# Table tennis robot with ball return

**Who it is for**
- A rental firm lends training robots to clubs and schools by the day. Users get no training, and units travel by van and are checked between hires.
- The product throws balls at a lone player, collects the returns and throws them again.

**Play**
- Topspin, backspin, sidespin and mixtures of them, at up to 20 m/s
- Balls placed from one corner of the far end line to the other; direction and height can change from one ball to the next
- 100 balls a minute, with 50 in circulation
- Height of throw adjustable over at least 100 mm
- Returns caught across the table's full width, up to 500 mm above its top

**Must fit**
- Tables 2,740 x 1,525 mm, 760 mm high, with tops 9 to 25 mm thick, and their net posts
- Balls of 40.0 to 40.6 mm and 2.7 g
- A 24 V DC adapter; about 40 W in play

**Size and mass**
- At most 7 kg
- Stored within 320 mm wide, 420 mm deep and 850 mm high

**Hard use**
- Set up by one person in five minutes, without tools or loose parts
- Survives a 60 N knock by a hand anywhere on its body, and a 15 N pull at the top of the net
- Ball jams cleared without opening the unit
- Worn throwing surfaces changed in ten minutes with ordinary keys
- Started and stopped without wires from 5 m

**Business**
- 1,000 a year
- Build cost at most €400, with tooling that such a volume can carry

---

**1. Hang it on the table's end**

A floor stand must reach about 1,050 mm: 760 mm of table and some 290 mm to the throwing point. It would have to fold to fit 850 mm. I hang the robot on the table instead. A lip lies on the top, and two swinging legs reach 105 mm under it and press up through levelling screws. Like any screw clamp, these can be overtightened.

The worst load is 70 N of weight, for the 7 kg allowed, taken 100 mm behind the table's end, plus a level 60 N knock from the front at the top of the head, up to 436 mm above the table: 7 + 26 = 33 N m. Over 105 mm that is 314 N, or 157 N a leg. The legs are 9.5 mm steel rod: 157 N x 120 mm / 85 mm³ = 222 MPa, against a yield of 355. A leg yields at 251 N, so whether the screws need a stop against hard turning has to be worked out. The bracket is glass-filled nylon; its strength at the legs is still to be calculated.

**2. Three wheels for every spin**

Two wheels spin the ball about one axis only, so sidespin would need a head that rolls. Three wheels, each with its own motor, mix topspin, backspin and sidespin by speed alone. They stand 94, 133 and 133° apart.

A 96 mm wheel needs 20 / (π x 0.096) = 66 rev/s, or 4,000 rpm, for 20 m/s. The motors run to 6,000 rpm, so one wheel can run faster for spin. The 35 mm gap presses a 40 mm ball 2.5 mm into each 13 mm sponge tyre.

The cost aim settles the wheel units: all three use the same carrier, hub, guard and motor cover. The carrier turns over for the other hand, and the cover has a lead notch on both sides.

**3. Aim the ball, not the head**

The wheel motors alone weigh 0.59 kg. Swinging them between balls needs a strong drive and bearings, which the cost aim rules out. The head stays still, and two hobby servos move a light deflector in front of it.

- **Height:** the ball leaves the wheels 40° upward. With the plate raised it goes out as a lob; lowering the plate flattens the flight.
- **Side:** a steel fork turns 20° each way. Its cheeks are 42 mm apart at the pan axis and flare 7° each, so the ball glances once off a flat. I estimate 1.7 x (20 - 7) = 22° aside; the far corners need 16°.
- **Time:** 40° at 300°/s takes 0.13 s, and balls come 0.6 s apart.
- **Tilt torque:** a 20 m/s ball meeting the plate at 21° gives 2 x 0.0027 x 20 x sin 21° = 0.039 N s. Over an assumed half millisecond that is 77 N. It acts 7 mm ahead of the pin, through a 22 mm lever and a 13 mm horn: 0.32 N m against 0.4 at stall. This servo therefore has steel gears.
- **Pan torque:** a centred ball pushes the cheek with 49 N, 4.3 mm from the axis: 0.21 N m against 0.4. A ball 1 mm off line could ask more than 0.4 of either servo, so both must be sized to how far balls stray.

**4. Push the balls up as a column**

A hopper above the wheels would feed itself, but returns collect at table level and would still need lifting. A four-pocket rotor in the base pushes them up a tube instead. At 30 rpm it gives 120 balls a minute.

Thirteen balls weigh only 0.34 N. The gear motor gives 0.5 N m, doubled by a 36:72 gear pair to about 1 N m. That is 29 N at the pocket's 34 mm radius, nearly all of it kept for freeing jams. The motor can reverse, and a slot under the tube lets a rod push stuck balls out.

**5. Height in steps of one ball**

The upper tube slides and turns in the lower one. Its four rings are 40 mm apart, so the column always ends at the same place before the wheels. The bore is 42.05 mm, which leaves the largest ball 1.45 mm. A star knob clamps the tube; its hub lands on the bracket after at most 0.9 mm of pinch, so a heavy hand cannot trap the balls.

Four M2.5 screws hold the base and net on the lower tube; with two, one worked loose would leave the other alone. Any two carry the robot's whole 70 N at 70 / (2 x 7 mm²) = 5 MPa in the ABS, against about 40. At the bracket, where two screws hold the tube, the knob's stud goes through it too.

**6. A net that raises itself**

Loose posts would get lost. Two steel arms swing down 78° to the table's corners, and a link on each stands its post upright on the way. Folded, the posts hang beside the arms. At the post's root, 15 N x 568 mm / 42 mm³ = 203 MPa, against 355. The cloth troughs are clamped to the base's rim by screwed strips, because they carry the net's pull.

**7. One board, one cable to the head**

The board holds the whole draw to 2.9 A, or 70 W at 24 V. It sits behind a plastic front cover, which lets radio through. Fifteen cores serve three motors and two servos; they run outside the tube, clear of the balls, to a plug on the base.

The remote, the app and the supply plug alone would leave no stop at hand on the robot. A latching button on the back of the base therefore breaks the 24 V to all drives. It sits below the cloth, in sight and within reach from behind when the net is open. The wheels run on for a while, and at 6,000 rpm their motors still feed 6,000 / 270 = 22 V back to the board, which may keep the feeder turning. The board must sense the button, cut the feeder and brake the wheels; that isn't designed yet. How long both run on is to be tested.

**Making 1,000 a year**

- Base, bracket, head panel, gears, motor and servo covers, and hood: injection moulded with draft. Holes across the draw are drilled in jigs, which saves slides in the moulds.
- Carriers, deflector and net bracket: laser-cut sheet, bent where needed. The volume does not pay for stamping dies.
- Front cover: ABS sheet on a steel-rule die.
- Tubes, legs and arms: sawn or bent stock.
- Cloth: cut flat and sewn.
- Bought: motors, servos, bushes, connectors, stop button, knob, levelling screws, strap and fasteners.

**Assembly and service**

1. Fit feet, power socket and net bracket to the lower body.
2. Build the feeder on its steel plate and screw it in; add the stop button and the board.
3. Join the upper body, with its lower tube, to the lower; close the front.
4. Fit the hanger with its legs, then the strap.
5. Build the three wheel units, mount them on the head panel and set the gap.
6. Add the deflector, plug in the leads, slide the head in and clamp it.
7. Fit arms, posts and links, then the cloth and corner brackets.

To change a wheel, open the net and take out one M5 lock screw. The unit swings aside by up to 54°; slacken one M4 set screw and slide the wheel off.

**Check against the brief**

- Spin and 20 m/s: wheel speed suffices; slip to be tested.
- Far corners: 22° estimated against 16° needed; to be tested. Short balls wide by the net are out of reach: at 22° the ball crosses the side line about 0.6 m past the net.
- Change between balls: 0.13 s for the full pan; the servos under impact to be tested.
- 100 balls a minute: 120 pockets a minute pass the tube; how many of them fill is to be tested.
- 50 balls: to be tested. One layer in the base takes about 26 and the tube about 13; the rest pile up between the cloth walls.
- Height of throw: met, 120 mm.
- Net: 555 mm above the table at the posts. These stand about 1,440 mm apart, so the side nets must catch the last 40 mm on each side; that and the sag are to be tested.
- Table tops and balls: met. On a 9 mm top the levelling screw still has 8 mm of thread.
- Table's width: the open corner brackets span 1,526 mm for a 1,525 mm top; the play they need has to be worked out.
- Table's net posts: the side nets unfold to about 1,600 mm for a span of about 1,590; to be tested.
- 24 V: met. 40 W: to be tested.
- 7 kg: about 6 kg without the adapter, springs, stronger posts and jam rod; to be weighed with them.
- Stored size: about 280 x 375 x 750 mm, met without the adapter and remote; their places must keep it so.
- Set-up without tools: met. Loose parts: missed, as the supply adapter and the remote are separate. The adapter must be fixed to the base, which adds mass, and the remote clipped there. Their places, clear of the arms, the cloth and the rim's screws, have to be worked out; whether a clipped remote counts as loose is for the buyer to say. The five minutes are to be tested.
- 60 N knock: missed at the open net posts. With their screws only snug, the legs hold one from the front; knocks from the side, the bracket, the covers, the hood and the tubes' joints to be tested.
- 15 N pull: the post's tube holds; its weld and the arm's pivot to be tested.
- Jams: rod access provided, but the rod and its holder are still to be drawn; to be tested.
- Wheel change: two hex keys; the ten minutes to be tested.
- Wireless at 5 m: to be tested.
- Travel by van: a shaking test must show that screws stay tight and the arms shut.
- €400: not costed, nor are the moulds for 14 pieces. The shared wheel units, fixed head and laser-cut sheet serve it.

Weak spots, all still open:

- Friction alone would not stop the robot being pulled straight back off the table. A 1 m strap looped on the lower tube therefore goes round the table's underframe, up to 0.4 m away, and back to its buckle. It must lie snug, as pulling it tight would load the legs further. Its hold, and whether every table has a bar within its reach, are to be tested.
- A 60 N knock at the top of an open net post would bend it: 60 N x 568 mm / 42 mm³ = 811 MPa. The posts need the arms' 12.7 mm tube, at 257 MPa, and pivots to match; whether the arms hold such a knock has to be worked out.
- The arms' friction, estimated at 3.9 N m, barely exceeds the 3.7 they need to stay put. A torsion spring at each pivot must carry most of the weight, or an arm can drop on someone; its strength has to be worked out.

**An arm can still drop on someone**

The model that follows still lacks the arms' springs, the stronger posts, the jam rod, the board's sensing of the stop button, the adapter's seat on the base and the remote's clip. All of them hold up its release.

design.py (build123d, millimetres) builds the pieces and their assembly, and ends with product, the parts list, where each made piece names the folder of its shop programs. Its other words: bodies: what moves as one, the first standing still; joins: how the copies of a body hold; joints: a tree, each at 0 in the pose drawn; stops: copies that meet at the end of a range; loops: pins that close a linkage; couples: gears, screws, belts and cables; cables: drawn only; order: each copy with the way it comes from, and how far; show: about six seconds of the product at work; stands: false if it is held, hung or bolted down; mounted: what a wall, door or bench holds; slings: cloth or cord fast to two bodies; bends: pressed aside as the other moves; yearly: how many are made in a year; spec: the ratings, loads, sizes and flows of such a product; drives: what moves each axis; tools: tool points with their payload. Part 1 of 4:

FILE: design.py
"""Three-wheel table tennis robot with its recycling net folded. The ball tube is the z axis; the player is toward -y."""

import functools
import math

from build123d import *


X, Y, Z = Vector(1, 0, 0), Vector(0, 1, 0), Vector(0, 0, 1)
UP = (Align.CENTER, Align.CENTER, Align.MIN)
DOWN = (Align.CENTER, Align.CENTER, Align.MAX)
SIDES = (1, -1)  # right, left


def sin(degrees):
    return math.sin(math.radians(degrees))


def cos(degrees):
    return math.cos(math.radians(degrees))


def tan(degrees):
    return math.tan(math.radians(degrees))


def polar(radius, degrees):
    return Vector(radius * cos(degrees), radius * sin(degrees))


def at(origin, z, x=None):
    """A place whose z axis points along z."""
    return Plane(origin, x_dir=x, z_dir=z).location


def leaning(origin, z):
    """A place whose z axis points along z and whose y axis stays where it is."""
    return at(origin, z, Y.cross(Vector(z)))


# ---- Base. Sheet, bar and the outsides of tubes have inch stock sizes throughout.
WALL, DRAFT = 2.5, 1
FOOT_H, FOOT_X, FOOT_YS = 2.5, 89, (-48, 128)
BASE_HALF, BASE_FRONT, BASE_REAR, BASE_TOP = 106.5, -62, 143, 96
BASE_Y = (BASE_FRONT + BASE_REAR) / 2
BASE_FLOOR = FOOT_H + WALL
FLANGE_HALF, RIM_SCREW_X, RIM_SCREW_YS = 113, 110, (-42, 40, 122)
RIM_HALF, RIM_LOW, RIM_TOP, HOPPER_HALF = 115.7, 93, 106, 101
RIM_LAP = RIM_HALF - FLANGE_HALF
CLOTH_CLAMP_L, CLOTH_CLAMP_W, CLOTH_CLAMP_T, CLOTH_CLAMP_Z, CLOTH_CLAMP_PITCH = 186, 10, 1.52, 100, 48  # strips that hold the troughs on the rim
CLOTH_CLAMP_HOLES = [(k - 1.5) * CLOTH_CLAMP_PITCH for k in range(4)]
RIM_SIDES = [at((s * (RIM_HALF - (CLOTH_CLAMP_Z - RIM_LOW) * tan(DRAFT)), BASE_Y, CLOTH_CLAMP_Z), (s * cos(DRAFT), 0, sin(DRAFT)), Y) for s in SIDES]
FRONT = Plane((0, BASE_FRONT, BASE_TOP), x_dir=X, z_dir=(0, -cos(DRAFT), -sin(DRAFT)))  # the drafted front face
COVER_T, COVER_TOP, COVER_LOW, COVER_HALF_TOP, COVER_HALF_LOW = 1.5, -3.5, -93.2, 95, 98
COVER_SCREWS = [(s * x, y) for s in SIDES for x, y in ((91, -15.5), (92.5, -64))]
JACK_Y, JACK_Z = 2, 52
JACK = at((BASE_HALF - (BASE_TOP - JACK_Z) * tan(DRAFT), JACK_Y, JACK_Z), (cos(DRAFT), 0, -sin(DRAFT)), Y)
STOP_X, STOP_Z = -32, 45  # the stop button stands in the net bracket's window, in sight from behind when the net is open
STOP = at((STOP_X, BASE_REAR - (BASE_TOP - STOP_Z) * tan(DRAFT), STOP_Z), (0, cos(DRAFT), -sin(DRAFT)), X)
DSUB_X, DSUB_Y, DSUB_Z, DSUB_PITCH = 64, -22, 103, 33.3  # D-sub DA-15
ROD_Y, SOCKET_RIB_X = 4, 14
BOARD_W, BOARD_H, BOARD_T, BOARD_Y, BOARD_LOW = 150, 62, 1.6, -35, 10
BOARD_POSTS, BOARD_SCREW_Y, BOARD_HOLE, BOARD_CORNER = (-68, 0, 68), 24, 2.7, 2
BOARD = at((0, BOARD_Y, BOARD_LOW), (0, -cos(DRAFT), sin(DRAFT)), X) * Pos(0, BOARD_H / 2)  # it leans with the draft of its posts
BOARD_PLUGS = {  # along the top edge: x, poles, pitch, pins behind the edge, height
    "J1": (54, 2, 3.96, 14.9, 8.5), "J2": (26, 15, 2, 6.3, 4.8), "J3": (-34, 2, 2.5, 9.2, 6.1), "J4": (-50, 3, 2.5, 9.2, 6.1), "J5": (-62, 2, 3.96, 14.9, 8.5)}
AERIAL = (-14.4, 26)  # where the remote's aerial is soldered in

# ---- Feeder
BALL_WAY = 43  # passage for a 40+ ball
POCKETS, POCKET_R = 4, 34
POCKET_PHASE = 180 / POCKETS  # the stirring springs lie over two of the rotor's fingers, and leave all pockets open
ROTOR_X, ROTOR_Y = POCKET_R, 79
WELL_R, WELL_TOP = POCKET_R + BALL_WAY / 2, 73
MODULE, GEAR_TEETH, PINION_TEETH, BACKLASH = 1.5, 72, 36, 0.45
GEAR_LOW, GEAR_TOP = 9, 17
PINION_X = ROTOR_X - MODULE * (GEAR_TEETH + PINION_TEETH) / 2
MAGNET_R, MAGNET_SUNK = 19, 1.5
SUPPORT_T, SUPPORT_TOP = 2.28, 27.5
SUPPORT_LOW = SUPPORT_TOP - SUPPORT_T
FEEDER_SCREWS = [(85, 30), (85, 124), (-22, 122), (-36, 38)]
FEED_MOTOR = at((PINION_X, ROTOR_Y, SUPPORT_TOP), -Z, Y)
FEED_MOTOR_HOLES = [Vector(0, -7) + polar(15.5, a) for a in (30, 150, 270)]
SENSOR_Y, SENSOR_PITCH, SENSOR_BACK, SENSOR_EAR = ROTOR_Y - MAGNET_R, 12, 4, 2
SENSOR_SCREWS = [(PINION_X + s * SENSOR_PITCH / 2, SENSOR_Y - SENSOR_BACK) for s in SIDES]
CHANNEL_FLOOR, RAMP_R, RAMP_Y, RAMP_TOP = SUPPORT_TOP + WALL, 59, 38, 87.5
TOWER_LOW, TOWER_TOP, TOWER_R, CHANNEL_EAR = 21, 48, 8, 2.4
SHAFT_D, SHAFT_FLAT, SHAFT_LOW, SHAFT_TOP = 7.938, 3, GEAR_LOW + 0.2, 87  # the flats lie SHAFT_FLAT from the axis
GEAR_HUB_TOP, ROTOR_LOW, ROTOR_TOP = TOWER_LOW - 1.6, TOWER_TOP + 1, 80  # 0.6 of end play between the bushes' flanges
STIR_Z, STIR_PIN, SPRING_FROM, SPRING_L, SPRING_D, SPRING_WIRE = ROTOR_TOP + 2.1, 36, 8, 40, 5.6, 0.8
ROTOR = Pos(ROTOR_X, ROTOR_Y)
FUNNEL = [(WELL_R, 76), (63, 92), (200, 103)]  # radius from the rotor's axis, height

# ---- Tubes and hanger
TUBE_D, TUBE_WALL, TUBE_LOW = 44.45, 1.2, 171  # the bore passes a 40+ ball, 40.6 at most, through the bend
TUBE_BEND = 100
RING_ZS, RING_W, RING_DEEP = [230 + 40 * k for k in range(4)], 2.4, 0.3
LOWER_TUBE_D, LOWER_TUBE_WALL, LOWER_TUBE_LOW = 50.8, 3, 91
SOCKET_R, SOCKET_TOP, SOCKET_SCREW_Z, PAD_R, SEAT_R = LOWER_TUBE_D / 2 + 0.18, 128, 114, 28.9, 28.7
TABLE_Z, TABLE_EDGE = 254, -44  # top and end face of an ITTF table, 9 to 25 thick, when the robot hangs on it
BRACKET_HALF, BRACKET_FRONT, BRACKET_LOW, BRACKET_TOP, BRACKET_WALL = 40, -65, 227, 267.5, 3
LOWER_TUBE_TOP = BRACKET_TOP - BRACKET_WALL
COLLAR_R, LIP_POCKETS, LIP_PITCH = 28.1, 4, 19
BRACKET_SCREWS, BRACKET_SCREW_Z = (35, 145), 240  # degrees from +x
SOCKET_SCREWS = (0, 180, 90, 270)  # any two of them carry the base
KNOB_Z, KNOB_NUT_Y, KNOB_STUD = 247, 34, 16
NUT_BOX_REAR, NUT_POCKET_HALF, NUT_POCKET_DEEP = KNOB_NUT_Y + 3.5, 5.05, 5.3  # for an M6 nut
PAD_T, NAME_PLATE_T, NAME_PLATE_DEEP = 2, 1, 41
LEG_D, LEG_X, LEG_Y, LEG_TOP, LEG_RUN_Z, LEG_REACH, LEG_BEND, LEG_TIP = 9.525, 30.5, -29.5, 262, 154, 120, 25, 215
LEG_STOWED, LEG_SWING = 88, 178  # degrees from +x, and outward from there

# ---- Head. Its own frame lies at the nip: x ahead along the ball's path, y to the right, z up from the path.
ELEVATION, NIP_Y, NIP_Z = 40, -80, 506
HEAD = at((0, NIP_Y, NIP_Z), (0, sin(ELEVATION), cos(ELEVATION)), (0, -cos(ELEVATION), sin(ELEVATION)))
BEND_END = (-NIP_Y - TUBE_BEND * (1 - sin(ELEVATION))) / cos(ELEVATION)  # behind the nip
BEND_Z = NIP_Z - BEND_END * sin(ELEVATION) - TUBE_BEND * cos(ELEVATION)
MOUTH = 25  # behind the nip
WHEEL_D, WHEEL_W, WHEEL_GAP, HUB_D = 96, 24, 35, 70
WHEEL_AT = (WHEEL_D + WHEEL_GAP) / 2
WHEELS = {"lower": (-90, -1), "right": (43, 1), "left": (137, -1)}  # angle round the ball's path, hand
# A wheel unit's frame lies at the wheel's centre: x away from the ball, z toward the motor, y ahead on the right hand.
UNITS = [(at((0, WHEEL_AT * cos(a), WHEEL_AT * sin(a)), (0, h * sin(a), -h * cos(a)), (0, cos(a), sin(a))), h) for a, h in WHEELS.values()]
CARRIER_T, CARRIER_OUT, CARRIER_R = 3.04, 22, 34
PIVOT, LOCK = (-24.5, -60), (-30.5, -38)  # carrier screws in the unit's frame
MOTOR_D, MOTOR_L, MOTOR_PILOT, MOTOR_HOLES = 36, 48, 14, [polar(12.5, a) for a in (45, 135, 225, 315)]
SET_SCREW_Z, BOSS_D, BOSS_HALF, BOSS_TOP = 15, 12, 6, 18.5
SHELL = 2
CAP_FLANGE, CAP_PROFILE = CARRIER_OUT + 3, [(28.6, 25), (22.8, 73.5), (18, 85)]  # motor cover: radius, height
CAP_SCREWS, CAP_NOTCH = [polar(29.8, s * 75) for s in SIDES], 118
GUARD_R, GUARD_LOW, GUARD_TOP, GUARD_STEP = WHEEL_D / 2 + 5.4, -18.5, CAP_FLANGE + 2.2, 13
PANEL_REAR, PANEL_T, PANEL_FRONT, SLEEVE_R, FIN_T, FIN_TIP = -73, 3.5, -30, 25.8, 4, 49
CLAMP_X, CLAMP_Z, SLIT, LUG_T = -51, -31.5, 1.5, 4
JUNCTION = (33, -13)
SPACER_Y, SPACER_Z, SPACER_L, SPACER_D, EAR_HALF = 11, 58, 70, 12.7, 21.5

# ---- Deflector, in the head's frame
FRAME_T, FRAME_TOP, FRAME_REAR = 3.04, 46, PANEL_REAR + PANEL_T + SPACER_L
FRAME_LOW, FRAME_FRONT = FRAME_TOP - FRAME_T, 90
PAN_X, PAN_EARS, PAN_RANGE, SERVO_SPACER = 52, 2.5, 20, 8  # the ball leaves up to 20 degrees or more to each side
PAN_SERVO = at((PAN_X, 0, FRAME_TOP + SERVO_SPACER + PAN_EARS), -Z, X)
PAN_SCREWS = [(PAN_X + x, s * 5) for x in (14.65, -34.85) for s in SIDES]
# The cheeks begin at the pan axis, as far apart as the tube's bore, and open toward the mouth. The ball glances once off the flat of one,
# and leaves at about 1.7 times the angle by which the pan exceeds their flare.
FORK_T, FORK_TOP, FORK_THROAT, FORK_FLARE, FORK_BEND = 1.21, 39.6, 21, 7, 4
CHEEKS = [Pos(PAN_X, 0) * Rot(0, 0, s * FORK_FLARE) * Pos(0, s * (FORK_THROAT + FORK_T)) for s in SIDES]  # on their outer faces
HORN_SCREWS = [polar(7, a) for a in (0, 90, 180, 270)]
FORK_CHEEK = [(8, 33), (3.5, 30.5), (3.5, -6), (13, -16), (33, -16), (40, -2), (40, 32.5), (20, 33)]  # ahead of the pan axis and up, from the rear round to the front
TILT_X, TILT_Z, LEVER = 62, 26.5, 22
PIN_SLOT = (3.5, 3.2)  # longer than high, as the pin crosses the flared cheeks aslant
PLATE_T, PLATE_LOW, PLATE_HALF, PLATE_REAR, PLATE_FRONT = 1.21, 21, 9, 44, 92
STRIP_W, STRIP_T = 13, 0.3
BALL_W = 5.4
LINK_Y = PLATE_HALF + BALL_W / 2
HORN_X, HORN_Z, HORN_R, HORN_ANGLE = 69.6, 74, 13, 29
SERVO_EARS_Y, SERVO_BRACKET_T = LINK_Y + BALL_W / 2 - 13.5, 2.28
TILT_SERVO = at((HORN_X, SERVO_EARS_Y, HORN_Z), Y, -Z)
TILT_SCREW_ZS, BRACKET_FOOT = (HORN_Z - 8.6, HORN_Z + 19.2), [(76.5, -10.2), (76.5, -16.3)]
LINK_LOW = Vector(TILT_X + LEVER, LINK_Y, TILT_Z)
LINK_TOP = Vector(HORN_X + HORN_R * cos(HORN_ANGLE), LINK_Y, HORN_Z + HORN_R * sin(HORN_ANGLE))
HOOD_REAR, HOOD_FRONT, HOOD_HALF, HOOD_TOP, HOOD_BAND, HOOD_LOW, HOOD_WALL = 57, 96, 42.8, 52, 36, -23, 3.2
HOOD_KNEE, HOOD_TAB = HOOD_LOW + 12, 8  # below the knee the sides turn in, and are cut back to a tab at the rear so that a ball aimed at a corner passes
HOOD_SCREWS = [(76, s * 34.4) for s in SIDES]
TOP_COVER = [(10, FRAME_TOP), (14, 86), (48, 113.5), (89, 113.5), (90.2, FRAME_TOP)]  # side outline
TOP_COVER_HALF, LEDGE_HALF, LEDGE_TOP, LEDGE_REAR = 23.8, 29.5, 60, 52
TOP_COVER_SCREWS = [(x, s * 25.2) for x in (58, 84) for s in SIDES]

# ---- Net frame
NET_PLATE_T, NET_PLATE_Y, NET_PLATE_HALF, NET_PLATE_LOW, NET_PLATE_TOP = 2.66, 146, 123, 8, 96
NET_PLATE_BACK = NET_PLATE_Y + NET_PLATE_T
NET_SCREWS, NET_RIB = [(s * 66, z) for s in SIDES for z in (22, 74)], 3.7
NET_TUBE_WALL = 1.5
CORNER, CORNER_EDGE, CORNER_DEEP, CORNER_PLATE, CORNER_SEAT, CORNER_SPLIT = 33, 8, 22, 3.2, 5.3, 1.5  # its flanges' inner faces lie CORNER_SEAT from its screw
ARM_D, ARM_L, ARM_TAIL, ARM_BEND, ARM_LEAN = 12.7, 702.5, 15, 24, 6.35
SADDLE_D, SADDLE_ROOT, SADDLE_H = 18, 1, 4  # the arm turns between two nylon saddles
ARM_X, ARM_Z, ARM_Y = 90, 30, NET_PLATE_BACK + SADDLE_ROOT + ARM_D / 2  # pivot
# Open, each corner bracket lies on the top, the end and the side of an ITTF table, 1525 wide. It swivels on its screw to lie square.
ARM_FRONT = TABLE_EDGE + CORNER_PLATE
ARM_SWING = round(ARM_LEAN + math.degrees(math.acos((TABLE_Z - CORNER_SEAT - ARM_Z) / ARM_L)), 2)
CORNER_SWIVEL = round(90 - ARM_SWING, 2)
POST_D, POST_L, POST_STUB, HINGE, POST_STEP = 7.938, 575, 32, 662, 10
PIVOT_D, JOURNAL_D, JOURNAL_PLAY, PIVOT_END = 14.287, 8, 0.1, 2.5  # the post is welded through a turned pivot
POST_YS = {1: ARM_Y + ARM_D / 2 + 2 + POST_D / 2}
POST_YS[-1] = POST_YS[1] + POST_STEP  # the posts cross like scissors as they rise
STAY_D, STAY_BEND, STAY_OUT, STAY_UP, STAY_ROOT, BRACE_ROOT, STAY_LAP = 5, 6, 30.3, 53.5, 27, -12, 16  # from the post's hinge
EYE_D, EYE_L, EYE_SPIGOT, MOVER_D = 10.5, 15, 12, 7.938
MOVER_X, MOVER_Z, MOVER_Y = 30, 78, NET_PLATE_BACK + 35 + 0.8 + MOVER_D / 2  # lower pivot
STAY_CAP_Y = MOVER_Y + EYE_D / 2 + 0.3
STAY_TIP = STAY_CAP_Y + 3
CLOTH_T = 0.5


def arm_place(side, along=0.0, y=ARM_Y):
    """On a net arm, along it from its pivot: z up the arm, x to the right."""
    way = Vector(-side * sin(ARM_LEAN), 0, cos(ARM_LEAN))
    return at(Vector(side * ARM_X, y, ARM_Z) + way * along, way, (cos(ARM_LEAN), 0, side * sin(ARM_LEAN)))


def spot(place, x=0.0, y=0.0, z=0.0):
    return (place * Pos(x, y, z)).position


def axis(place):
    return spot(place, z=1) - place.position


APEX = spot(arm_place(1, HINGE, MOVER_Y), STAY_OUT, 0, STAY_UP)
MOVER_L = (APEX - Vector(MOVER_X, MOVER_Y, MOVER_Z)).length


def hole(start, along, d, depth, tap=False):
    """A hole that is drilled after moulding, cutting or bending; a tapped one is given by its thread."""
    return {"at": Vector(start), "along": Vector(along).normalized(), "d": d, "depth": depth, "tap": tap}


def drill(holes):
    for h in holes:
        with Locations(at(h["at"], h["along"])):
            Cylinder(h["d"] / 2, h["depth"], align=UP, mode=Mode.SUBTRACT)


def block(x0, x1, y0, y1, z0, z1, mode=Mode.ADD):
    with Locations(((x0 + x1) / 2, (y0 + y1) / 2, (z0 + z1) / 2)):
        Box(abs(x1 - x0), abs(y1 - y0), abs(z1 - z0), mode=mode)


def turned(*profile, mode=Mode.ADD):
    """Revolves an outline of (radius, height) about z."""
    with BuildSketch(Plane.XZ) as section:
        Polygon(*profile, align=None)
    revolve(section.sketch, axis=Axis.Z, mode=mode)


def outline(plane, *points, radius=0.0):
    with BuildSketch(plane) as shape:
        with BuildLine():
            FilletPolyline(*points, radius=radius, close=True) if radius else Polyline(*points, close=True)
        make_face()
    return shape.sketch


def slab(plane, points, start, end, radius=0.0, mode=Mode.ADD):
    """Extrudes an outline from start to end along the plane's normal."""
    extrude(outline(plane.offset(start), *points, radius=radius), amount=end - start, dir=plane.z_dir, mode=mode)


def drafted(x0, x1, y0, y1, root, tip, draft=DRAFT, radius=0.0, mode=Mode.ADD):
    """A block that has these sizes at height root and narrows toward height tip."""
    inset = abs(tip - root) * tan(draft)
    loft([outline(Plane.XY.offset(z), (x0 + k, y0 + k), (x1 - k, y0 + k), (x1 - k, y1 - k), (x0 + k, y1 - k), radius=radius and radius - k)
          for z, k in ((root, 0), (tip, inset))], ruled=True, mode=mode)


def peg(x, y, r, root, tip, draft=DRAFT, mode=Mode.ADD):
    """A round boss or pocket of radius r at height root that narrows toward height tip."""
    small = r - abs(tip - root) * tan(draft)
    with Locations((x, y, min(root, tip))):
        Cone(*((r, small) if tip > root else (small, r)), abs(tip - root), align=UP, mode=mode)


def bent_strip(plane, points, t, start, end, inside=1, mode=Mode.ADD):
    """Sheet of thickness t, bent to an inside radius of so many t; points are the outside corners, running anticlockwise."""
    with BuildSketch(plane.offset(start)) as section:
        with BuildLine():
            FilletPolyline(*points, radius=(inside + 1) * t)
            offset(amount=t, side=Side.LEFT)
        make_face()
    extrude(section.sketch, amount=end - start, dir=plane.z_dir, mode=mode)


def mirrored(points):
    """An outline from its right half."""
    return [*points, *((-x, y) for x, y in reversed(points))]


# ================================================================ Base
LOWER_BODY_HOLES = [
    *(hole(FRONT.from_local_coords((x, y, 0)), -FRONT.z_dir, 1.7, 9) for x, y in COVER_SCREWS),
    *(hole((x, NET_PLATE_Y, z), -Y, 4.5, 9) for x, z in NET_SCREWS),
    hole(JACK.position, -axis(JACK), 12.2, 5),
    hole(STOP.position, -axis(STOP), 16.2, 5),
    hole(spot(BOARD, 0, BOARD_SCREW_Y), -axis(BOARD), 1.7, 7),
]


@functools.cache
def lower_body_skin():
    with BuildPart() as skin:
        drafted(-BASE_HALF, BASE_HALF, BASE_FRONT, BASE_REAR, BASE_TOP, FOOT_H, radius=3)
        for s in SIDES:
            block(s * (BASE_HALF - 2), s * FLANGE_HALF, BASE_FRONT + 4, BASE_REAR - 4, BASE_TOP - WALL, BASE_TOP)
        grow = (COVER_HALF_LOW - COVER_HALF_TOP) / (COVER_TOP - COVER_LOW)
        slab(FRONT, mirrored([(COVER_HALF_TOP + 0.3 + (COVER_TOP - y) * grow, y) for y in (-100, 5)]), -COVER_T, 2, mode=Mode.SUBTRACT)  # the cover's recess
        for x in {x + s * NET_RIB for x, _ in NET_SCREWS for s in SIDES}:  # ribs that stand the net bracket off the wall
            slab(Plane.XZ, [(x - 0.7, 12), (x + 0.7, 12), (x + 1.4, BASE_TOP), (x - 1.4, BASE_TOP)], -NET_PLATE_Y, -BASE_REAR + 2)
    return skin.part


def make_lower_body(drilled=True):
    inner = BASE_HALF - WALL
    with BuildPart() as body:
        add(lower_body_skin())
        drafted(-inner, inner, BASE_FRONT + COVER_T + WALL, BASE_REAR - WALL, BASE_TOP, BASE_FLOOR, radius=2, mode=Mode.SUBTRACT)
        for s in SIDES:  # pads behind the cover's screws
            slab(FRONT, [(s * 86, -92), (s * 98, -92), (s * 96, -6), (s * 87, -6)], -COVER_T - WALL - 1.9, -COVER_T - 1)
        slab(FRONT, mirrored([(81, -87), (84, 2)]), -9, 2, mode=Mode.SUBTRACT)  # window to the board
        for x, y in FEEDER_SCREWS:  # the feeder's bosses
            peg(x, y, 3.9, BASE_FLOOR, SUPPORT_LOW)
            peg(x, y, 1.46, SUPPORT_LOW, BASE_FLOOR + 1, 0.55, Mode.SUBTRACT)
        top = BOARD_LOW + BOARD_H - 2
        for x in BOARD_POSTS:  # the board stands in a groove and leans on three posts
            loft([outline(Plane.XY.offset(z), (x - w, y), (x + w, y), (x + w, BOARD_Y + t), (x - w, BOARD_Y + t))
                  for z, w, t in ((BASE_FLOOR, 2.75, 6.6), (top, 2.1, 5.95)) for y in [BOARD_Y + (z - BOARD_LOW) * tan(DRAFT)]], ruled=True)
            loft([outline(Plane.XY.offset(z), (x - w, BOARD_Y + 2), (x + w, BOARD_Y + 2), (x + w, BOARD_Y + t), (x - w, BOARD_Y + t))
                  for z, w, t in ((BASE_FLOOR, 1.2, 11), (top - 14, 0.7, 6.6))], ruled=True)
            slab(Plane.YZ, [(BOARD_Y + 1, BASE_FLOOR), (BOARD_Y + 1, BOARD_LOW), (BOARD_Y - BOARD_T - 0.2, BOARD_LOW), (BOARD_Y - BOARD_T - 0.2, BOARD_LOW + 1.8),
                            (BOARD_Y - BOARD_T - 0.8, BOARD_LOW + 2.5), (BOARD_Y - 4, BOARD_LOW + 2.5), (BOARD_Y - 6, BASE_FLOOR)], x - 1, x + 1)
        with BuildSketch():
            with Locations((0, ROD_Y)):
                SlotOverall(26, 9, rotation=90)  # lets a rod push balls up and out
            with Locations(*((s * RIM_SCREW_X, y) for s in SIDES for y in RIM_SCREW_YS)):
                Circle(1.6)
        extrude(amount=BASE_TOP, mode=Mode.SUBTRACT)
        drill(LOWER_BODY_HOLES * drilled)
    return body.part


@functools.cache
def hopper(wall):
    """The room that the balls lie in or, with wall, the outside of its shell"""
    (r0, z0), (r1, z1), (r2, z2) = FUNNEL
    neck = WELL_TOP + 0.3
    with BuildPart() as funnel:
        if wall:
            turned((0, neck), (r0 + wall / 2, neck), (r1 + 2, z1 - wall), (r2, z2 - wall), (r2, RIM_TOP), (0, RIM_TOP))
        else:
            turned((0, neck), (r0 - 0.1, neck), *FUNNEL, (r2, RIM_TOP), (0, RIM_TOP))
    inset = BASE_HALF - HOPPER_HALF - wall
    with BuildPart() as room:
        drafted(-HOPPER_HALF - wall, HOPPER_HALF + wall, BASE_FRONT + COVER_T + inset, BASE_REAR - inset, RIM_TOP, WELL_TOP, radius=8 + wall)
        add(ROTOR * funnel.part, mode=Mode.INTERSECT)
    return room.part


def rim_block(wall=0.0, mode=Mode.ADD):
    drafted(-RIM_HALF + wall, RIM_HALF - wall, BASE_FRONT - RIM_LAP + wall, BASE_REAR + RIM_LAP - wall, RIM_LOW, RIM_TOP - wall, DRAFT, 4 - wall, mode)


def rim_skin():
    with BuildPart() as skin:
        rim_block()
    return skin.part


def socket_pad(wall=0.0, root=90, mode=Mode.ADD):
    drafted(DSUB_X - 11 + wall, DSUB_X + 11 - wall, DSUB_Y - 24 + wall, DSUB_Y + 24 - wall, root, DSUB_Z - wall, 2, 4 - wall, mode)


def screw_seat(angle, z, low, top):
    """A flat on a tube's socket, for a screw at height z."""
    face = lambda h: SEAT_R + (z - 2.5 - h) * tan(0.6)
    loft([outline(Plane.XY.rotated((0, 0, angle)).offset(h), (26, -w), (face(h), -w), (face(h), w), (26, w)) for h, w in ((low, 4.6), (top, 4.2))], ruled=True)


UPPER_BODY_HOLES = [*(hole(polar(SEAT_R, a) + Z * SOCKET_SCREW_Z, -polar(1, a), 2.9, 6) for a in SOCKET_SCREWS),
                    *(hole(spot(side, u), -axis(side), 1.7, 7) for side in RIM_SIDES for u in CLOTH_CLAMP_HOLES)]


def make_upper_body(drilled=True):
    shoulder = LOWER_TUBE_LOW - WALL
    with BuildPart() as inserts:  # what stands on the hopper's floor
        peg(0, 0, PAD_R, WELL_TOP, SOCKET_TOP, 0.6)
        socket_pad()
        for x in (SOCKET_RIB_X, -SOCKET_RIB_X):  # ribs that tie the tube's socket to the rim
            loft([outline(Plane.XY.offset(z), (x - w, y), (x + w, y), (x + w, -22), (x - w, -22))
                  for z, w, y in ((90, 1.3, BASE_FRONT + 5.5), (RIM_TOP - 0.5, 1.1, BASE_FRONT + 5.5), (SOCKET_TOP - 4, 0.85, -26))], ruled=True)
        with BuildPart(mode=Mode.INTERSECT):
            add(hopper(WALL - 1))
            block(-99, 99, BASE_FRONT, 50, RIM_TOP - 1, SOCKET_TOP)
    with BuildPart() as body:
        rim_block()
        rim_block(WALL - 0.1, Mode.SUBTRACT)
        slab(Plane.XZ, mirrored([(76, RIM_LOW), (75, BASE_TOP)]), -NET_PLATE_Y, -BASE_REAR, mode=Mode.SUBTRACT)  # clears the net bracket's ribs
        add(hopper(WALL))
        add(hopper(0), mode=Mode.SUBTRACT)
        add(inserts.part)
        socket_pad(WALL, mode=Mode.SUBTRACT)
        peg(0, 0, PAD_R - 0.6, 96, shoulder, 2)
        for a in SOCKET_SCREWS:
            screw_seat(a, SOCKET_SCREW_Z, 93, SOCKET_TOP - 6)
        with BuildSketch(Plane.XY.offset(WELL_TOP + 0.3)):  # roof over the place where the balls leave the rotor
            with Locations((ROTOR_X, ROTOR_Y)):
                Circle(WELL_R + 1)
            Polygon((-30, 0), (BALL_WAY / 2, 0), (BALL_WAY / 2, ROTOR_Y), (-30, ROTOR_Y + 18), align=None, mode=Mode.INTERSECT)
        extrude(amount=WALL)
        peg(0, 0, PAD_R - WALL + 0.1, WELL_TOP, shoulder, 1, Mode.SUBTRACT)
        turned((0, 84), (BALL_WAY / 2 - 0.3, 84), (BALL_WAY / 2 - 0.3, LOWER_TUBE_LOW), (SOCKET_R, LOWER_TUBE_LOW),
               (SOCKET_R + 0.35, SOCKET_TOP - 0.8), (SOCKET_R + 1, SOCKET_TOP), (0, SOCKET_TOP), mode=Mode.SUBTRACT)
        for s in SIDES:
            for y in RIM_SCREW_YS:
                peg(s * (RIM_SCREW_X + 0.3), y, 3.4, RIM_TOP - 2, BASE_TOP)
                peg(s * RIM_SCREW_X, y, 1.19, BASE_TOP, RIM_TOP - 2, 0.6, Mode.SUBTRACT)
            for u in CLOTH_CLAMP_HOLES:  # pads for the cloth clamps' screws
                drafted(*sorted((s * (RIM_HALF - 5.5), s * (RIM_HALF - 1))), BASE_Y + u - 2.4, BASE_Y + u + 2.4, RIM_TOP - 2, BASE_TOP + 0.5)
        with BuildSketch(Plane.XY.offset(DSUB_Z)):
            with Locations((DSUB_X, DSUB_Y)):
                RectangleRounded(11.2, 27.4, 2)
                with GridLocations(1, DSUB_PITCH, 1, 2):
                    Circle(1.6)
        extrude(amount=-WALL, mode=Mode.SUBTRACT)
        drill(UPPER_BODY_HOLES * drilled)
    return body.part


COVER_OUTLINE, COVER_CORNER, COVER_HOLE = mirrored([(COVER_HALF_LOW, COVER_LOW), (COVER_HALF_TOP, COVER_TOP)]), 1, 2.5


def make_front_cover():
    with BuildPart() as cover:
        with BuildSketch():
            Polygon(*COVER_OUTLINE, align=None)
            fillet(vertices(), COVER_CORNER)
            with Locations(*COVER_SCREWS):
                Circle(COVER_HOLE / 2, mode=Mode.SUBTRACT)
        extrude(amount=-COVER_T)
    return cover.part


def make_cloth_clamp():
    with BuildPart() as strip:
        with BuildSketch():
            RectangleRounded(CLOTH_CLAMP_L, CLOTH_CLAMP_W, 2)
            with Locations(*((u, 0) for u in CLOTH_CLAMP_HOLES)):
                Circle(1.25, mode=Mode.SUBTRACT)
        extrude(amount=CLOTH_CLAMP_T)
    return strip.part


def make_main_board():
    with BuildPart() as board:
        with BuildSketch():
            RectangleRounded(BOARD_W, BOARD_H, BOARD_CORNER)
            with Locations((0, BOARD_SCREW_Y)):
                Circle(BOARD_HOLE / 2, mode=Mode.SUBTRACT)
            for x, poles, pitch, deep, _ in (BOARD_PLUGS["J1"], BOARD_PLUGS["J5"]):
                with Locations((x, BOARD_H / 2 - deep)), GridLocations(pitch, 1, poles, 1):
                    Circle(0.85, mode=Mode.SUBTRACT)  # pins of the supply's and the stop button's headers
        extrude(amount=BOARD_T)
    return board.part


# ================================================================ Feeder
SUPPORT_HOLES = [hole((x, y, SUPPORT_TOP), -Z, 2, SUPPORT_T + 1, True) for x, y in SENSOR_SCREWS]


def make_motor_support():
    with BuildPart() as plate:
        with BuildSketch(Plane.XY.offset(SUPPORT_LOW)):
            Polygon((-76, 50), (-44, 29), (20, 22), (94, 22), (94, 132), (-30, 132), (-76, 100), align=None)
            fillet(vertices(), 6)
            with Locations(*FEEDER_SCREWS):
                Circle(1.9, mode=Mode.SUBTRACT)
            with Locations(*(spot(FEED_MOTOR, p.X, p.Y) - Z * SUPPORT_TOP for p in FEED_MOTOR_HOLES)):
                Circle(1.7, mode=Mode.SUBTRACT)
            with Locations((PINION_X, ROTOR_Y)):
                Circle(6.15, mode=Mode.SUBTRACT)
            with Locations((ROTOR_X, ROTOR_Y)):
                Circle(TOWER_R + 0.1, mode=Mode.SUBTRACT)  # locates the channel's tower
                with PolarLocations(POCKET_R, POCKETS):
                    Circle(15, mode=Mode.SUBTRACT)  # save weight
        extrude(amount=SUPPORT_T)
        drill(SUPPORT_HOLES)
    return plate.part


def under_ramp(grow):
    """The room under the ramp's floor, or with grow = WALL the room and the floor."""
    with BuildPart() as room:
        with BuildSketch(Plane.YZ):
            Polygon((-40, SUPPORT_TOP), (RAMP_Y - 4 + 2 * grow, SUPPORT_TOP), (RAMP_Y - 4 + 2 * grow, RAMP_TOP + 1), (-40, RAMP_TOP + 1), align=None)
            with Locations((RAMP_Y, CHANNEL_FLOOR + RAMP_R)):
                Circle(RAMP_R + WALL - grow + 0.01, mode=Mode.SUBTRACT)
        extrude(amount=40, both=True)
    return room.part


@functools.cache
def channel_pocket():
    with BuildPart() as pocket:
        drafted(-BALL_WAY / 2, BALL_WAY / 2, -40, RAMP_Y, SUPPORT_TOP, RAMP_TOP, 0.5)
        add(under_ramp(0), mode=Mode.INTERSECT)
    return pocket.part


CHANNEL_HOLES = [hole((ROTOR_X, ROTOR_Y, TOWER_TOP), -Z, 10, TOWER_TOP - TOWER_LOW + 4)]  # seats of the two bushes, reamed in line


def make_ball_channel(drilled=True):
    half, front = BALL_WAY / 2, RAMP_Y - RAMP_R - WALL
    with BuildPart() as way:
        drafted(-half - 0.4, half + 0.4, front - 5, ROTOR_Y + 1, RAMP_TOP, CHANNEL_FLOOR, 0.6)
        add(under_ramp(WALL), mode=Mode.SUBTRACT)
        peg(ROTOR_X, ROTOR_Y, WELL_R + 0.5, RAMP_TOP, CHANNEL_FLOOR, 0.6)
    with BuildPart() as channel:
        peg(ROTOR_X, ROTOR_Y, WELL_R + 3, SUPPORT_TOP, WELL_TOP, 0.6)
        drafted(-half - 3.1, half + 3.1, front - 0.6, ROTOR_Y - 4, SUPPORT_TOP, RAMP_TOP, 0.6)
        slab(Plane.YZ, [(8, RAMP_TOP), (16, WELL_TOP), (99, WELL_TOP), (99, RAMP_TOP)], -30, 30, mode=Mode.SUBTRACT)
        add(way.part, mode=Mode.SUBTRACT)
        add(channel_pocket(), mode=Mode.SUBTRACT)
        drafted(half + 0.1, half + 2.8, ROTOR_Y - WELL_R - 0.5, ROTOR_Y - 9, CHANNEL_FLOOR - 0.5, CHANNEL_FLOOR + 16)  # strips the balls from their pockets
        for x, y in FEEDER_SCREWS:
            root = Vector(-half - 1.5, y) if y < ROTOR_Y and x < 0 else Vector(ROTOR_X, ROTOR_Y) + (Vector(x - ROTOR_X, y - ROTOR_Y)).normalized() * (WELL_R + 2)
            with BuildSketch(Plane.XY.offset(SUPPORT_TOP)):
                with Locations(Pos(x, y) * Rot(0, 0, math.degrees(math.atan2(root.Y - y, root.X - x)))):
                    Circle(5.5)
                    Rectangle((root - Vector(x, y)).length, 11, align=(Align.MIN, Align.CENTER))
                    Circle(1.9, mode=Mode.SUBTRACT)
            extrude(amount=CHANNEL_EAR)
        peg(ROTOR_X, ROTOR_Y, TOWER_R, SUPPORT_TOP, TOWER_LOW)
        peg(ROTOR_X, ROTOR_Y, TOWER_R, SUPPORT_TOP, TOWER_TOP)
        peg(ROTOR_X, ROTOR_Y, 4.6, TOWER_TOP, TOWER_LOW, 0.6, Mode.SUBTRACT)
        drill(CHANNEL_HOLES * drilled)
        drafted(-4.5, 4.5, ROD_Y - 10, ROD_Y + 10, RAMP_TOP, SUPPORT_TOP, 0.6, 3, Mode.SUBTRACT)  # for the rod
    return channel.part


def d_bore(d, flat, z0, z1, draft=0.55):
    """A bore with a flat toward +y, which has these sizes at its lower end."""
    with BuildSketch(Plane.XY.offset(z0)) as bore:
        Circle(d / 2)
        with Locations((0, flat)):
            Rectangle(d, d, align=(Align.CENTER, Align.MIN), mode=Mode.SUBTRACT)
    extrude(bore.sketch, amount=z1 - z0, taper=-draft, mode=Mode.SUBTRACT)


def spur_gear(teeth, phase):
    """A moulded involute wheel, 20 degrees: rim and web."""
    pitch = MODULE * teeth / 2
    base, root, tip = pitch * cos(20), pitch - 1.25 * MODULE, pitch + MODULE
    involute = lambda r: math.degrees(math.sqrt(max(r * r / base ** 2 - 1, 0)) - math.acos(min(base / r, 1)))
    half = lambda r: 90 / teeth - math.degrees(BACKLASH / 4 / pitch) + involute(pitch) - involute(r)
    with BuildSketch(Plane.XY.offset(GEAR_LOW)) as toothed:
        with BuildLine():
            for k in range(teeth):
                a = phase + 360 * k / teeth
                for s in SIDES:
                    ThreePointArc(*(polar(r, a + s * half(r)) for r in (root, pitch, tip)))
                Line(polar(tip, a - half(tip)), polar(tip, a + half(tip)))
                Line(polar(root, a + half(root)), polar(root, a + 360 / teeth - half(root)))
        make_face()
    extrude(toothed.sketch, amount=GEAR_TOP - GEAR_LOW)
    peg(0, 0, root - 2, GEAR_LOW, GEAR_TOP - WALL, mode=Mode.SUBTRACT)


def make_feed_gear():
    with BuildPart() as gear:
        spur_gear(GEAR_TEETH, 0)
        peg(0, 0, 6.9, GEAR_TOP - 1, GEAR_LOW)
        peg(0, 0, 6.9, GEAR_TOP - 1, GEAR_HUB_TOP)
        d_bore(8, SHAFT_FLAT + 0.03, GEAR_LOW, GEAR_HUB_TOP)
    return gear.part


def make_feed_pinion():
    with BuildPart() as pinion:
        spur_gear(PINION_TEETH, 180 / PINION_TEETH)
        peg(0, 0, 6, GEAR_TOP - 1, GEAR_LOW)
        peg(0, 0, 6, GEAR_TOP - 1, GEAR_TOP + 1.5)
        d_bore(6.06, 2.53, GEAR_LOW, GEAR_TOP + 1.5)  # on the motor's 6 mm D shaft, between the end of its flat and a push-on ring
        for s in SIDES:  # two magnets: one pulse for each pocket of the rotor
            peg(s * MAGNET_R, 0, 3.1, GEAR_TOP, GEAR_TOP - MAGNET_SUNK, mode=Mode.SUBTRACT)
    return pinion.part


SHAFT_TAP, SHAFT_HOLES = 10, [hole((0, SHAFT_FLAT, STIR_Z), -Y, 4, SHAFT_D)]
SHAFT_FLATS = (SHAFT_LOW, GEAR_HUB_TOP), (ROTOR_LOW, SHAFT_TOP)


def make_feed_shaft():
    with BuildPart() as shaft:
        with Locations((0, 0, SHAFT_LOW)):
            Cylinder(SHAFT_D / 2, SHAFT_TOP - SHAFT_LOW, align=UP)
        chamfer(shaft.edges().filter_by(GeomType.CIRCLE), 0.5)
        for z0, z1 in SHAFT_FLATS:
            block(-5, 5, SHAFT_FLAT, 5, z0, z1, Mode.SUBTRACT)
        drill([hole((0, 0, SHAFT_LOW), Z, 4, SHAFT_TAP), hole((0, 0, SHAFT_LOW), Z, 3.3, SHAFT_TAP + 1.5), *SHAFT_HOLES])
    return shaft.part


def make_feed_rotor():
    top = ROTOR_LOW + 3
    with BuildPart() as rotor:
        with BuildSketch(Plane.XY.offset(ROTOR_LOW)):
            Circle(WELL_R - 2)
            with PolarLocations(POCKET_R + 20, POCKETS, POCKET_PHASE):
                SlotCenterToCenter(40, BALL_WAY - 1, mode=Mode.SUBTRACT)
            fillet(vertices().filter_by(lambda v: math.hypot(v.X, v.Y) > WELL_R - 3), 3)
        extrude(amount=3)
        peg(0, 0, 12.2, ROTOR_LOW, CHANNEL_FLOOR + 1)
        peg(0, 0, 9.7, CHANNEL_FLOOR + 1, ROTOR_LOW, mode=Mode.SUBTRACT)
        peg(0, 0, 7.1, top, ROTOR_TOP, 0.7)
        d_bore(8.05, SHAFT_FLAT + 0.05, ROTOR_LOW, top + 9)
        peg(0, 0, 4.3, ROTOR_TOP, top + 9, 0.6, Mode.SUBTRACT)
    return rotor.part


def make_stirring_spring():
    with BuildPart() as spring:
        Cylinder(SPRING_D / 2, SPRING_L, align=UP)
        Hole(SPRING_D / 2 - SPRING_WIRE)
    return spring.part


# ================================================================ Tubes and hanger
LOWER_TUBE_HOLES = [
    *(hole(polar(LOWER_TUBE_D / 2, a) + Z * SOCKET_SCREW_Z, -polar(1, a), 2.5, 4, True) for a in SOCKET_SCREWS),
    *(hole(polar(LOWER_TUBE_D / 2, a) + Z * BRACKET_SCREW_Z, -polar(1, a), 2.5, 4, True) for a in BRACKET_SCREWS),
    hole((0, LOWER_TUBE_D / 2, KNOB_Z), -Y, 6.6, 6),
]


def make_lower_tube():
    with BuildPart() as tube:
        with Locations((0, 0, LOWER_TUBE_LOW)):
            Cylinder(LOWER_TUBE_D / 2, LOWER_TUBE_TOP - LOWER_TUBE_LOW, align=UP)
        Hole(LOWER_TUBE_D / 2 - LOWER_TUBE_WALL, 2 * LOWER_TUBE_TOP)
        drill(LOWER_TUBE_HOLES)
    return tube.part


def make_upper_tube():
    r = TUBE_D / 2
    with BuildPart() as tube:
        with BuildLine(Plane.YZ):
            riser = Line((0, TUBE_LOW), (0, BEND_Z))
            bend = JernArc(riser @ 1, riser % 1, TUBE_BEND, 90 - ELEVATION)
            PolarLine(bend @ 1, BEND_END - MOUTH, direction=bend % 1)
        with BuildSketch(Plane.XY.offset(TUBE_LOW)):
            Circle(r)
            Circle(r - TUBE_WALL, mode=Mode.SUBTRACT)
        sweep()
        for z in RING_ZS:  # the four marks that the head's height is set by, one ball apart
            turned((r - RING_DEEP, z - RING_W / 2), (r + 1, z - RING_W / 2), (r + 1, z + RING_W / 2), (r - RING_DEEP, z + RING_W / 2), mode=Mode.SUBTRACT)
    return tube.part


BRACKET_FACE = TABLE_EDGE + PAD_T
PAD = at((0, BRACKET_FACE, BRACKET_LOW), (0, -cos(DRAFT), -sin(DRAFT)), X)  # the face that bears on the table's edge
UNDER_LIP = [(-80, BRACKET_LOW), (BRACKET_FACE, BRACKET_LOW), (BRACKET_FACE - (TABLE_Z - BRACKET_LOW) * tan(DRAFT), TABLE_Z), (-80, TABLE_Z)]
BRACKET_HOLES = [
    *(hole(polar(SEAT_R, a) + Z * BRACKET_SCREW_Z, -polar(1, a), 2.9, 6) for a in BRACKET_SCREWS),
    hole((0, KNOB_NUT_Y + 5, KNOB_Z), -Y, 6.6, 17),
]


def bracket_plan(z, front, inset):
    """The bracket's outline at height z: square in front, drawn in to the collar behind."""
    half, r = BRACKET_HALF + (BRACKET_TOP - z) * tan(0.7) - inset, COLLAR_R + (BRACKET_TOP - z) * tan(0.7) - inset
    with BuildSketch(Plane.XY.offset(z)) as plan:
        with BuildLine():
            Polyline(polar(r, 22), (half, -20 - inset / 5), (half, front), (-half, front), (-half, -20 - inset / 5), polar(r, 158))
            ThreePointArc(polar(r, 158), (0, r), polar(r, 22))
        make_face()
    return plan.sketch


def bracket_blank():
    with BuildPart() as blank:
        loft([bracket_plan(BRACKET_LOW, BRACKET_FRONT - 4, 0), bracket_plan(BRACKET_TOP, BRACKET_FRONT, 0)], ruled=True)
    return blank.part


@functools.cache
def bracket_skin():
    with BuildPart() as skin:
        add(bracket_blank())
        slab(Plane.YZ, UNDER_LIP, -50, 50, mode=Mode.SUBTRACT)  # the lip lies on the table
        drafted(-8.6, 8.6, 20, NUT_BOX_REAR, BRACKET_LOW, BRACKET_TOP, 0.7, 2)  # box of the knob's nut
        for a in BRACKET_SCREWS:
            screw_seat(a, BRACKET_SCREW_Z, BRACKET_LOW, BRACKET_SCREW_Z + 6)
    return skin.part


NUT_FLOOR = KNOB_Z - NUT_POCKET_HALF / cos(30)


def nut_pocket():
    """The knob's nut drops in from above, and lies in a V that keeps it in line with the hole."""
    with BuildPart() as pocket:
        drafted(-NUT_POCKET_HALF, NUT_POCKET_HALF, KNOB_NUT_Y - NUT_POCKET_DEEP, KNOB_NUT_Y, NUT_FLOOR, BRACKET_TOP, -0.55)
        slab(Plane.XZ, [(0, NUT_FLOOR), *mirrored([(8, NUT_FLOOR + 8 * tan(30)), (8, BRACKET_TOP)])], -2 * KNOB_NUT_Y, 0, mode=Mode.INTERSECT)
    return pocket.part


def make_table_bracket(drilled=True):
    w, bore = BRACKET_WALL, SOCKET_R
    with BuildPart() as room:
        loft([bracket_plan(BRACKET_LOW, BRACKET_FACE + w, w), bracket_plan(LOWER_TUBE_TOP, BRACKET_FACE + w + 0.7, w)], ruled=True)
        peg(0, 0, bore + w + 0.2, LOWER_TUBE_TOP, BRACKET_LOW, 0.6, Mode.SUBTRACT)
        drafted(-50, 50, -5, 50, LOWER_TUBE_TOP, BRACKET_LOW, 0.7, mode=Mode.SUBTRACT)
        for s in SIDES:  # sockets of the legs
            peg(s * LEG_X, LEG_Y, 8.1, LOWER_TUBE_TOP, BRACKET_LOW, 0.7, Mode.SUBTRACT)
            drafted(s * LEG_X - 3 + 7 * s, s * LEG_X + 3 + 7 * s, LEG_Y - 6.2, LEG_Y + 6.2, LOWER_TUBE_TOP, BRACKET_LOW, 0.7, mode=Mode.SUBTRACT)  # joined fully to the side
            peg(s * LEG_X, LEG_Y, 8.9, LOWER_TUBE_TOP, LEG_TOP - WALL, 1, Mode.SUBTRACT)
    with BuildPart() as bracket:
        add(bracket_skin())
        add(room.part, mode=Mode.SUBTRACT)
        for x, y in ((-LEG_X, LEG_Y), (0, -26.5), (LEG_X, LEG_Y)):  # ribs to the face that bears on the table's edge
            drafted(x - 1.4, x + 1.4, BRACKET_FACE + 1, y, LOWER_TUBE_TOP + 1, BRACKET_LOW + 1, 0.6)
        for k in range(LIP_POCKETS):  # ribbed pockets under the lip
            x, half = (k - (LIP_POCKETS - 1) / 2) * LIP_PITCH, LIP_PITCH / 2 - 1.1
            drafted(x - half, x + half, BRACKET_FRONT + 1.8, BRACKET_FACE - 0.5, TABLE_Z, LOWER_TUBE_TOP, 1, 1.5, Mode.SUBTRACT)
        turned((0, BRACKET_LOW), (bore + 0.9, BRACKET_LOW), (bore + 0.35, BRACKET_LOW + 0.8), (bore, LOWER_TUBE_TOP), (TUBE_D / 2 + 0.3, LOWER_TUBE_TOP),
               (TUBE_D / 2 + 0.3, BRACKET_TOP - 0.8), (TUBE_D / 2 + 1, BRACKET_TOP), (0, BRACKET_TOP), mode=Mode.SUBTRACT)
        add(nut_pocket(), mode=Mode.SUBTRACT)
        drafted(-5.3, 5.3, KNOB_NUT_Y - 5, KNOB_NUT_Y + 0.5, BRACKET_LOW, NUT_FLOOR - w, mode=Mode.SUBTRACT)  # cored out under the nut
        for s in SIDES:
            peg(s * LEG_X, LEG_Y, LEG_D / 2 + 0.45, BRACKET_LOW, LEG_TOP, 0.56, Mode.SUBTRACT)
            peg(s * LEG_X, LEG_Y, 6.4, BRACKET_TOP, LEG_TOP, 1, Mode.SUBTRACT)
        drill(BRACKET_HOLES * drilled)
    return bracket.part

def make_name_plate():
    with BuildPart() as plate:
        with BuildSketch():
            RectangleRounded(2 * BRACKET_HALF - 2, NAME_PLATE_DEEP, 1.5, align=(Align.CENTER, Align.MIN))
        extrude(amount=NAME_PLATE_T)
    return plate.part


def make_table_pad():
    with BuildPart() as pad:
        with BuildSketch():
            RectangleRounded(2 * BRACKET_HALF, TABLE_Z - BRACKET_LOW - 0.5, 1, align=(Align.CENTER, Align.MIN))
        extrude(amount=PAD_T)
    return pad.part


LEG_PATH = (0, 0, LEG_TOP), (0, 0, LEG_RUN_Z), (LEG_REACH, 0, LEG_RUN_Z), (LEG_REACH, 0, LEG_TIP)
LEG_HOLES = [hole(LEG_PATH[0], -Z, 6, 13, True), hole(LEG_PATH[-1], -Z, 6, 26, True)]


def make_leg():
    with BuildPart() as leg:
        with BuildLine():
            FilletPolyline(*LEG_PATH, radius=LEG_BEND)
        with BuildSketch(Plane.XY.offset(LEG_TOP)):
            Circle(LEG_D / 2)
        sweep()
        drill([*LEG_HOLES, *(hole(h["at"], -Z, 5, h["depth"] + 2) for h in LEG_HOLES)])
    return leg.part


# ================================================================ Throwing head
def on_carrier(k, point, z):
    """A screw's place on wheel unit k, in the head's frame."""
    unit, hand = UNITS[k]
    return unit * Pos(point[0], hand * point[1], z)


PANEL_HOLES = [
    *(hole(on_carrier(k, point, CARRIER_OUT + FIN_T).position, -axis(UNITS[k][0]), d, FIN_T + 1) for k in range(3) for point, d in ((PIVOT, 5.1), (LOCK, 6.2))),
    hole((CLAMP_X, -SLIT / 2 - LUG_T, CLAMP_Z), Y, 4.5, 2 * LUG_T + SLIT + 1),
]


PANEL_FACE, FIN_SEAT, FIN_END = PANEL_REAR + PANEL_T, 29, FIN_TIP - 2.6  # the carrier's seat runs from FIN_SEAT to FIN_END
PANEL_BORE, PANEL_FLARE = TUBE_D + 0.04, -51


def on_fin(k, x, out, z):
    """A point of fin k in the head's frame: x along the ball's path, out from it, z toward the motor."""
    return on_carrier(k, (out - WHEEL_AT, x), z).position


def panel_flare():
    """The sleeve's rear end clears the last of the tube's bend."""
    with BuildPart() as flare:
        with Locations(at((PANEL_REAR, 0, 0), X)):
            Cone(PANEL_BORE / 2 + 1.7, PANEL_BORE / 2 - 0.6, PANEL_FLARE - PANEL_REAR, align=UP)
    return flare.part


def make_head_panel(finished=True):
    """As moulded, the bore and both faces of each fin have stock and draft; they are milled true."""
    across = Plane.YZ  # sketches across the ball's path
    tip = lambda k, z: tuple(on_fin(k, 0, FIN_TIP, z))[1:]
    outer, slope = CARRIER_OUT + FIN_T, tan(0.6)
    stock = lambda x: 0 if finished else 0.1 + (PANEL_FRONT - x) * slope

    def fin(k, x):
        d, s = (x - PANEL_FACE) * slope, stock(x)
        section = [(15.2 + d, 18.3 - d), (18.3 - d, 15.2 + d), (CARRIER_OUT + 3.3 - d, CARRIER_OUT + 0.2 + d), (FIN_SEAT + d, CARRIER_OUT + 0.2 + d), (FIN_SEAT + d, CARRIER_OUT - s),
                   (FIN_END - d, CARRIER_OUT - s), (FIN_END - d, outer + s), (CARRIER_OUT + 0.9 + 2 * d + s, outer + s)]
        return outline(across.offset(x), *(tuple(on_fin(k, x, *point))[1:] for point in section))

    with BuildPart() as panel:
        plate = [tip(0, outer + 1), (44, -22), tip(1, outer + 1), tip(1, CARRIER_OUT - 3), (EAR_HALF, 40), (EAR_HALF, SPACER_Z + 9),
                 (-EAR_HALF, SPACER_Z + 9), (-EAR_HALF, 40), tip(2, CARRIER_OUT - 3), tip(2, outer + 1), (-34, -24), (-8, -FIN_TIP)]
        extrude(outline(across.offset(PANEL_REAR), *plate, radius=2.5), amount=PANEL_T, dir=X, taper=1.5)
        with Locations(at((PANEL_FACE, 0, 0), X)):
            Cone(SLEEVE_R + 0.2, SLEEVE_R - 0.3, PANEL_FRONT - PANEL_FACE, align=UP)
        for k in range(len(UNITS)):  # a fin for each motor carrier, on a web from the sleeve
            loft([fin(k, PANEL_FACE), fin(k, PANEL_FRONT)], ruled=True)
        for y, low, high, end, top in ((0, 24, 50, PANEL_FRONT - 6, 26.5), *((s * (EAR_HALF - 2.2), 12, SPACER_Z + 6, PANEL_FLARE - 1, 24) for s in SIDES)):  # ribs to the ear
            loft([outline(across.offset(x), (y - w, low), (y + w, low), (y + w, z), (y - w, z)) for x, w, z in ((PANEL_FACE, 1.5, high), (end, 1.1, top))], ruled=True)
        lug = lambda x, z: outline(across.offset(x), *mirrored([(w, h) for w in [SLIT / 2 + LUG_T + (CLAMP_X - 3.5 - x) * slope] for h in (z, -23.5)]))
        loft([lug(PANEL_FACE, CLAMP_Z - 7), lug(CLAMP_X + 7, CLAMP_Z - 6)], ruled=True)  # clamp lugs
        bore = outline(Plane.XY, (PANEL_REAR, 0), (PANEL_FRONT, 0), *((x, PANEL_BORE / 2 - stock(x)) for x in (PANEL_FRONT, PANEL_REAR)))
        revolve(bore, axis=Axis.X, mode=Mode.SUBTRACT)
        add(panel_flare(), mode=Mode.SUBTRACT)
        slab(Plane.XY, [(x, s * (SLIT / 2 + (x - PANEL_REAR) * slope)) for x, s in ((PANEL_REAR, 1), (PANEL_REAR, -1), (PANEL_FRONT, -1), (PANEL_FRONT, 1))], -60, 0, mode=Mode.SUBTRACT)
        for y, z, d in ((SPACER_Y, SPACER_Z, 4.4), (-SPACER_Y, SPACER_Z, 4.4), (0, SPACER_Z, 9), (*JUNCTION, 2.3)):  # the middle one passes the servos' plugs
            with Locations(at((PANEL_REAR, y, z), X)):
                Cone(d / 2, d / 2 + 0.05, PANEL_T, align=UP, mode=Mode.SUBTRACT)
        drill(PANEL_HOLES * finished)
    return panel.part


CARRIER_HOLES = [hole((p.X, p.Y, CARRIER_T / 2), -Z, 2.5, CARRIER_T + 1, True) for p in CAP_SCREWS]


def make_motor_carrier():
    with BuildPart() as carrier:
        with BuildSketch(Plane.XY.offset(-CARRIER_T / 2)):
            Circle(CARRIER_R)
            tail = [(-CARRIER_R + 3, 0), (LOCK[0] - 8, LOCK[1] + 3), (PIVOT[0] - 8, PIVOT[1] - 8), (PIVOT[0] + 5, PIVOT[1] - 8), (10, -25)]
            add(outline(Plane.XY, *tail, radius=6))
            Circle(MOTOR_PILOT / 2 + 0.05, mode=Mode.SUBTRACT)
            with Locations(*MOTOR_HOLES):
                Circle(1.7, mode=Mode.SUBTRACT)
            with Locations(PIVOT, LOCK):
                Circle(3.2, mode=Mode.SUBTRACT)  # clinch nuts
        extrude(amount=CARRIER_T)
        drill(CARRIER_HOLES)
    return carrier.part


BOSS_KNURL, BOSS_COLLAR, BOSS_BORE = BOSS_D + 0.08, 15, 5
BOSS_HOLES = [hole((-BOSS_COLLAR / 2, 0, SET_SCREW_Z), X, 4, 7, True)]


def make_wheel_boss():
    r, collar, bore = BOSS_KNURL / 2, BOSS_COLLAR / 2, BOSS_BORE / 2
    with BuildPart() as boss:
        turned((bore, -BOSS_HALF), (r - 0.5, -BOSS_HALF), (r, 0.5 - BOSS_HALF), (r, BOSS_HALF), (collar, BOSS_HALF), (collar, BOSS_TOP - 0.5), (collar - 0.5, BOSS_TOP), (bore, BOSS_TOP))
        drill(BOSS_HOLES)
    return boss.part


HUB_HOLES = [hole((0, 0, BOSS_HALF), -Z, BOSS_D, 2 * BOSS_HALF + 5)]  # reamed, so that the wheel runs true


def make_wheel_hub(drilled=True):
    r, h, bore = HUB_D / 2, WHEEL_W / 2, BOSS_D / 2
    upper = [(r - 0.14, h), (r - 2.1, h), (r - 2.4, 1.25), (8.9, 1.25), (8.7, BOSS_HALF), (bore + 0.4, BOSS_HALF), (bore - 0.3, BOSS_HALF - 0.7)]
    with BuildPart() as hub:
        turned((r, 0), *upper, (bore - 0.4, 0), *((x, -z) for x, z in reversed(upper)))
        drill(HUB_HOLES * drilled)
    return hub.part


def make_tyre():
    with BuildPart() as tyre:
        Cylinder(WHEEL_D / 2, WHEEL_W)
        Hole(HUB_D / 2)
    return tyre.part


@functools.cache
def motor_cover_skin():
    with BuildPart() as skin:
        turned((0, CARRIER_OUT), (CARRIER_R, CARRIER_OUT), (CARRIER_R - 0.1, CAP_FLANGE), *CAP_PROFILE, (0, CAP_PROFILE[-1][1]))
        top = CAP_PROFILE[-1][1]
        fillet(skin.edges().group_by(Axis.Z)[-1], 1.5)
        turned((8.5, top), (9, top - 0.6), (11, top - 0.6), (11.5, top), mode=Mode.SUBTRACT)  # ring in the end
        for p in CAP_SCREWS:  # flutes for the screws
            peg(p.X, p.Y, 3.7, top, CAP_FLANGE, 0.6, Mode.SUBTRACT)
    return skin.part


def make_motor_cover():
    (r0, z0), (r1, z1), (r2, z2) = CAP_PROFILE
    with BuildPart() as room:
        turned((0, CARRIER_OUT), (r0 - SHELL + 0.35, CARRIER_OUT), (r1 - SHELL, z1 - 0.5), (r2 - 1.3, z2 - SHELL), (0, z2 - SHELL))
        for p in CAP_SCREWS:
            peg(p.X, p.Y, 5.4, z2, CARRIER_OUT, 0.6, Mode.SUBTRACT)
    with BuildPart() as cover:
        add(motor_cover_skin())
        add(room.part, mode=Mode.SUBTRACT)
        for s in SIDES:  # an open notch for the motor's lead on each side, so that one cover suits both hands
            with BuildSketch(Plane(polar(24, s * CAP_NOTCH) + Z * 26, x_dir=Z, z_dir=polar(1, s * CAP_NOTCH))):
                SlotOverall(14, 5)
            extrude(amount=CARRIER_R - 24 + 1, mode=Mode.SUBTRACT)
        drill([hole(p + Z * CAP_FLANGE, -Z, 2.8, 3) for p in CAP_SCREWS])
    return cover.part
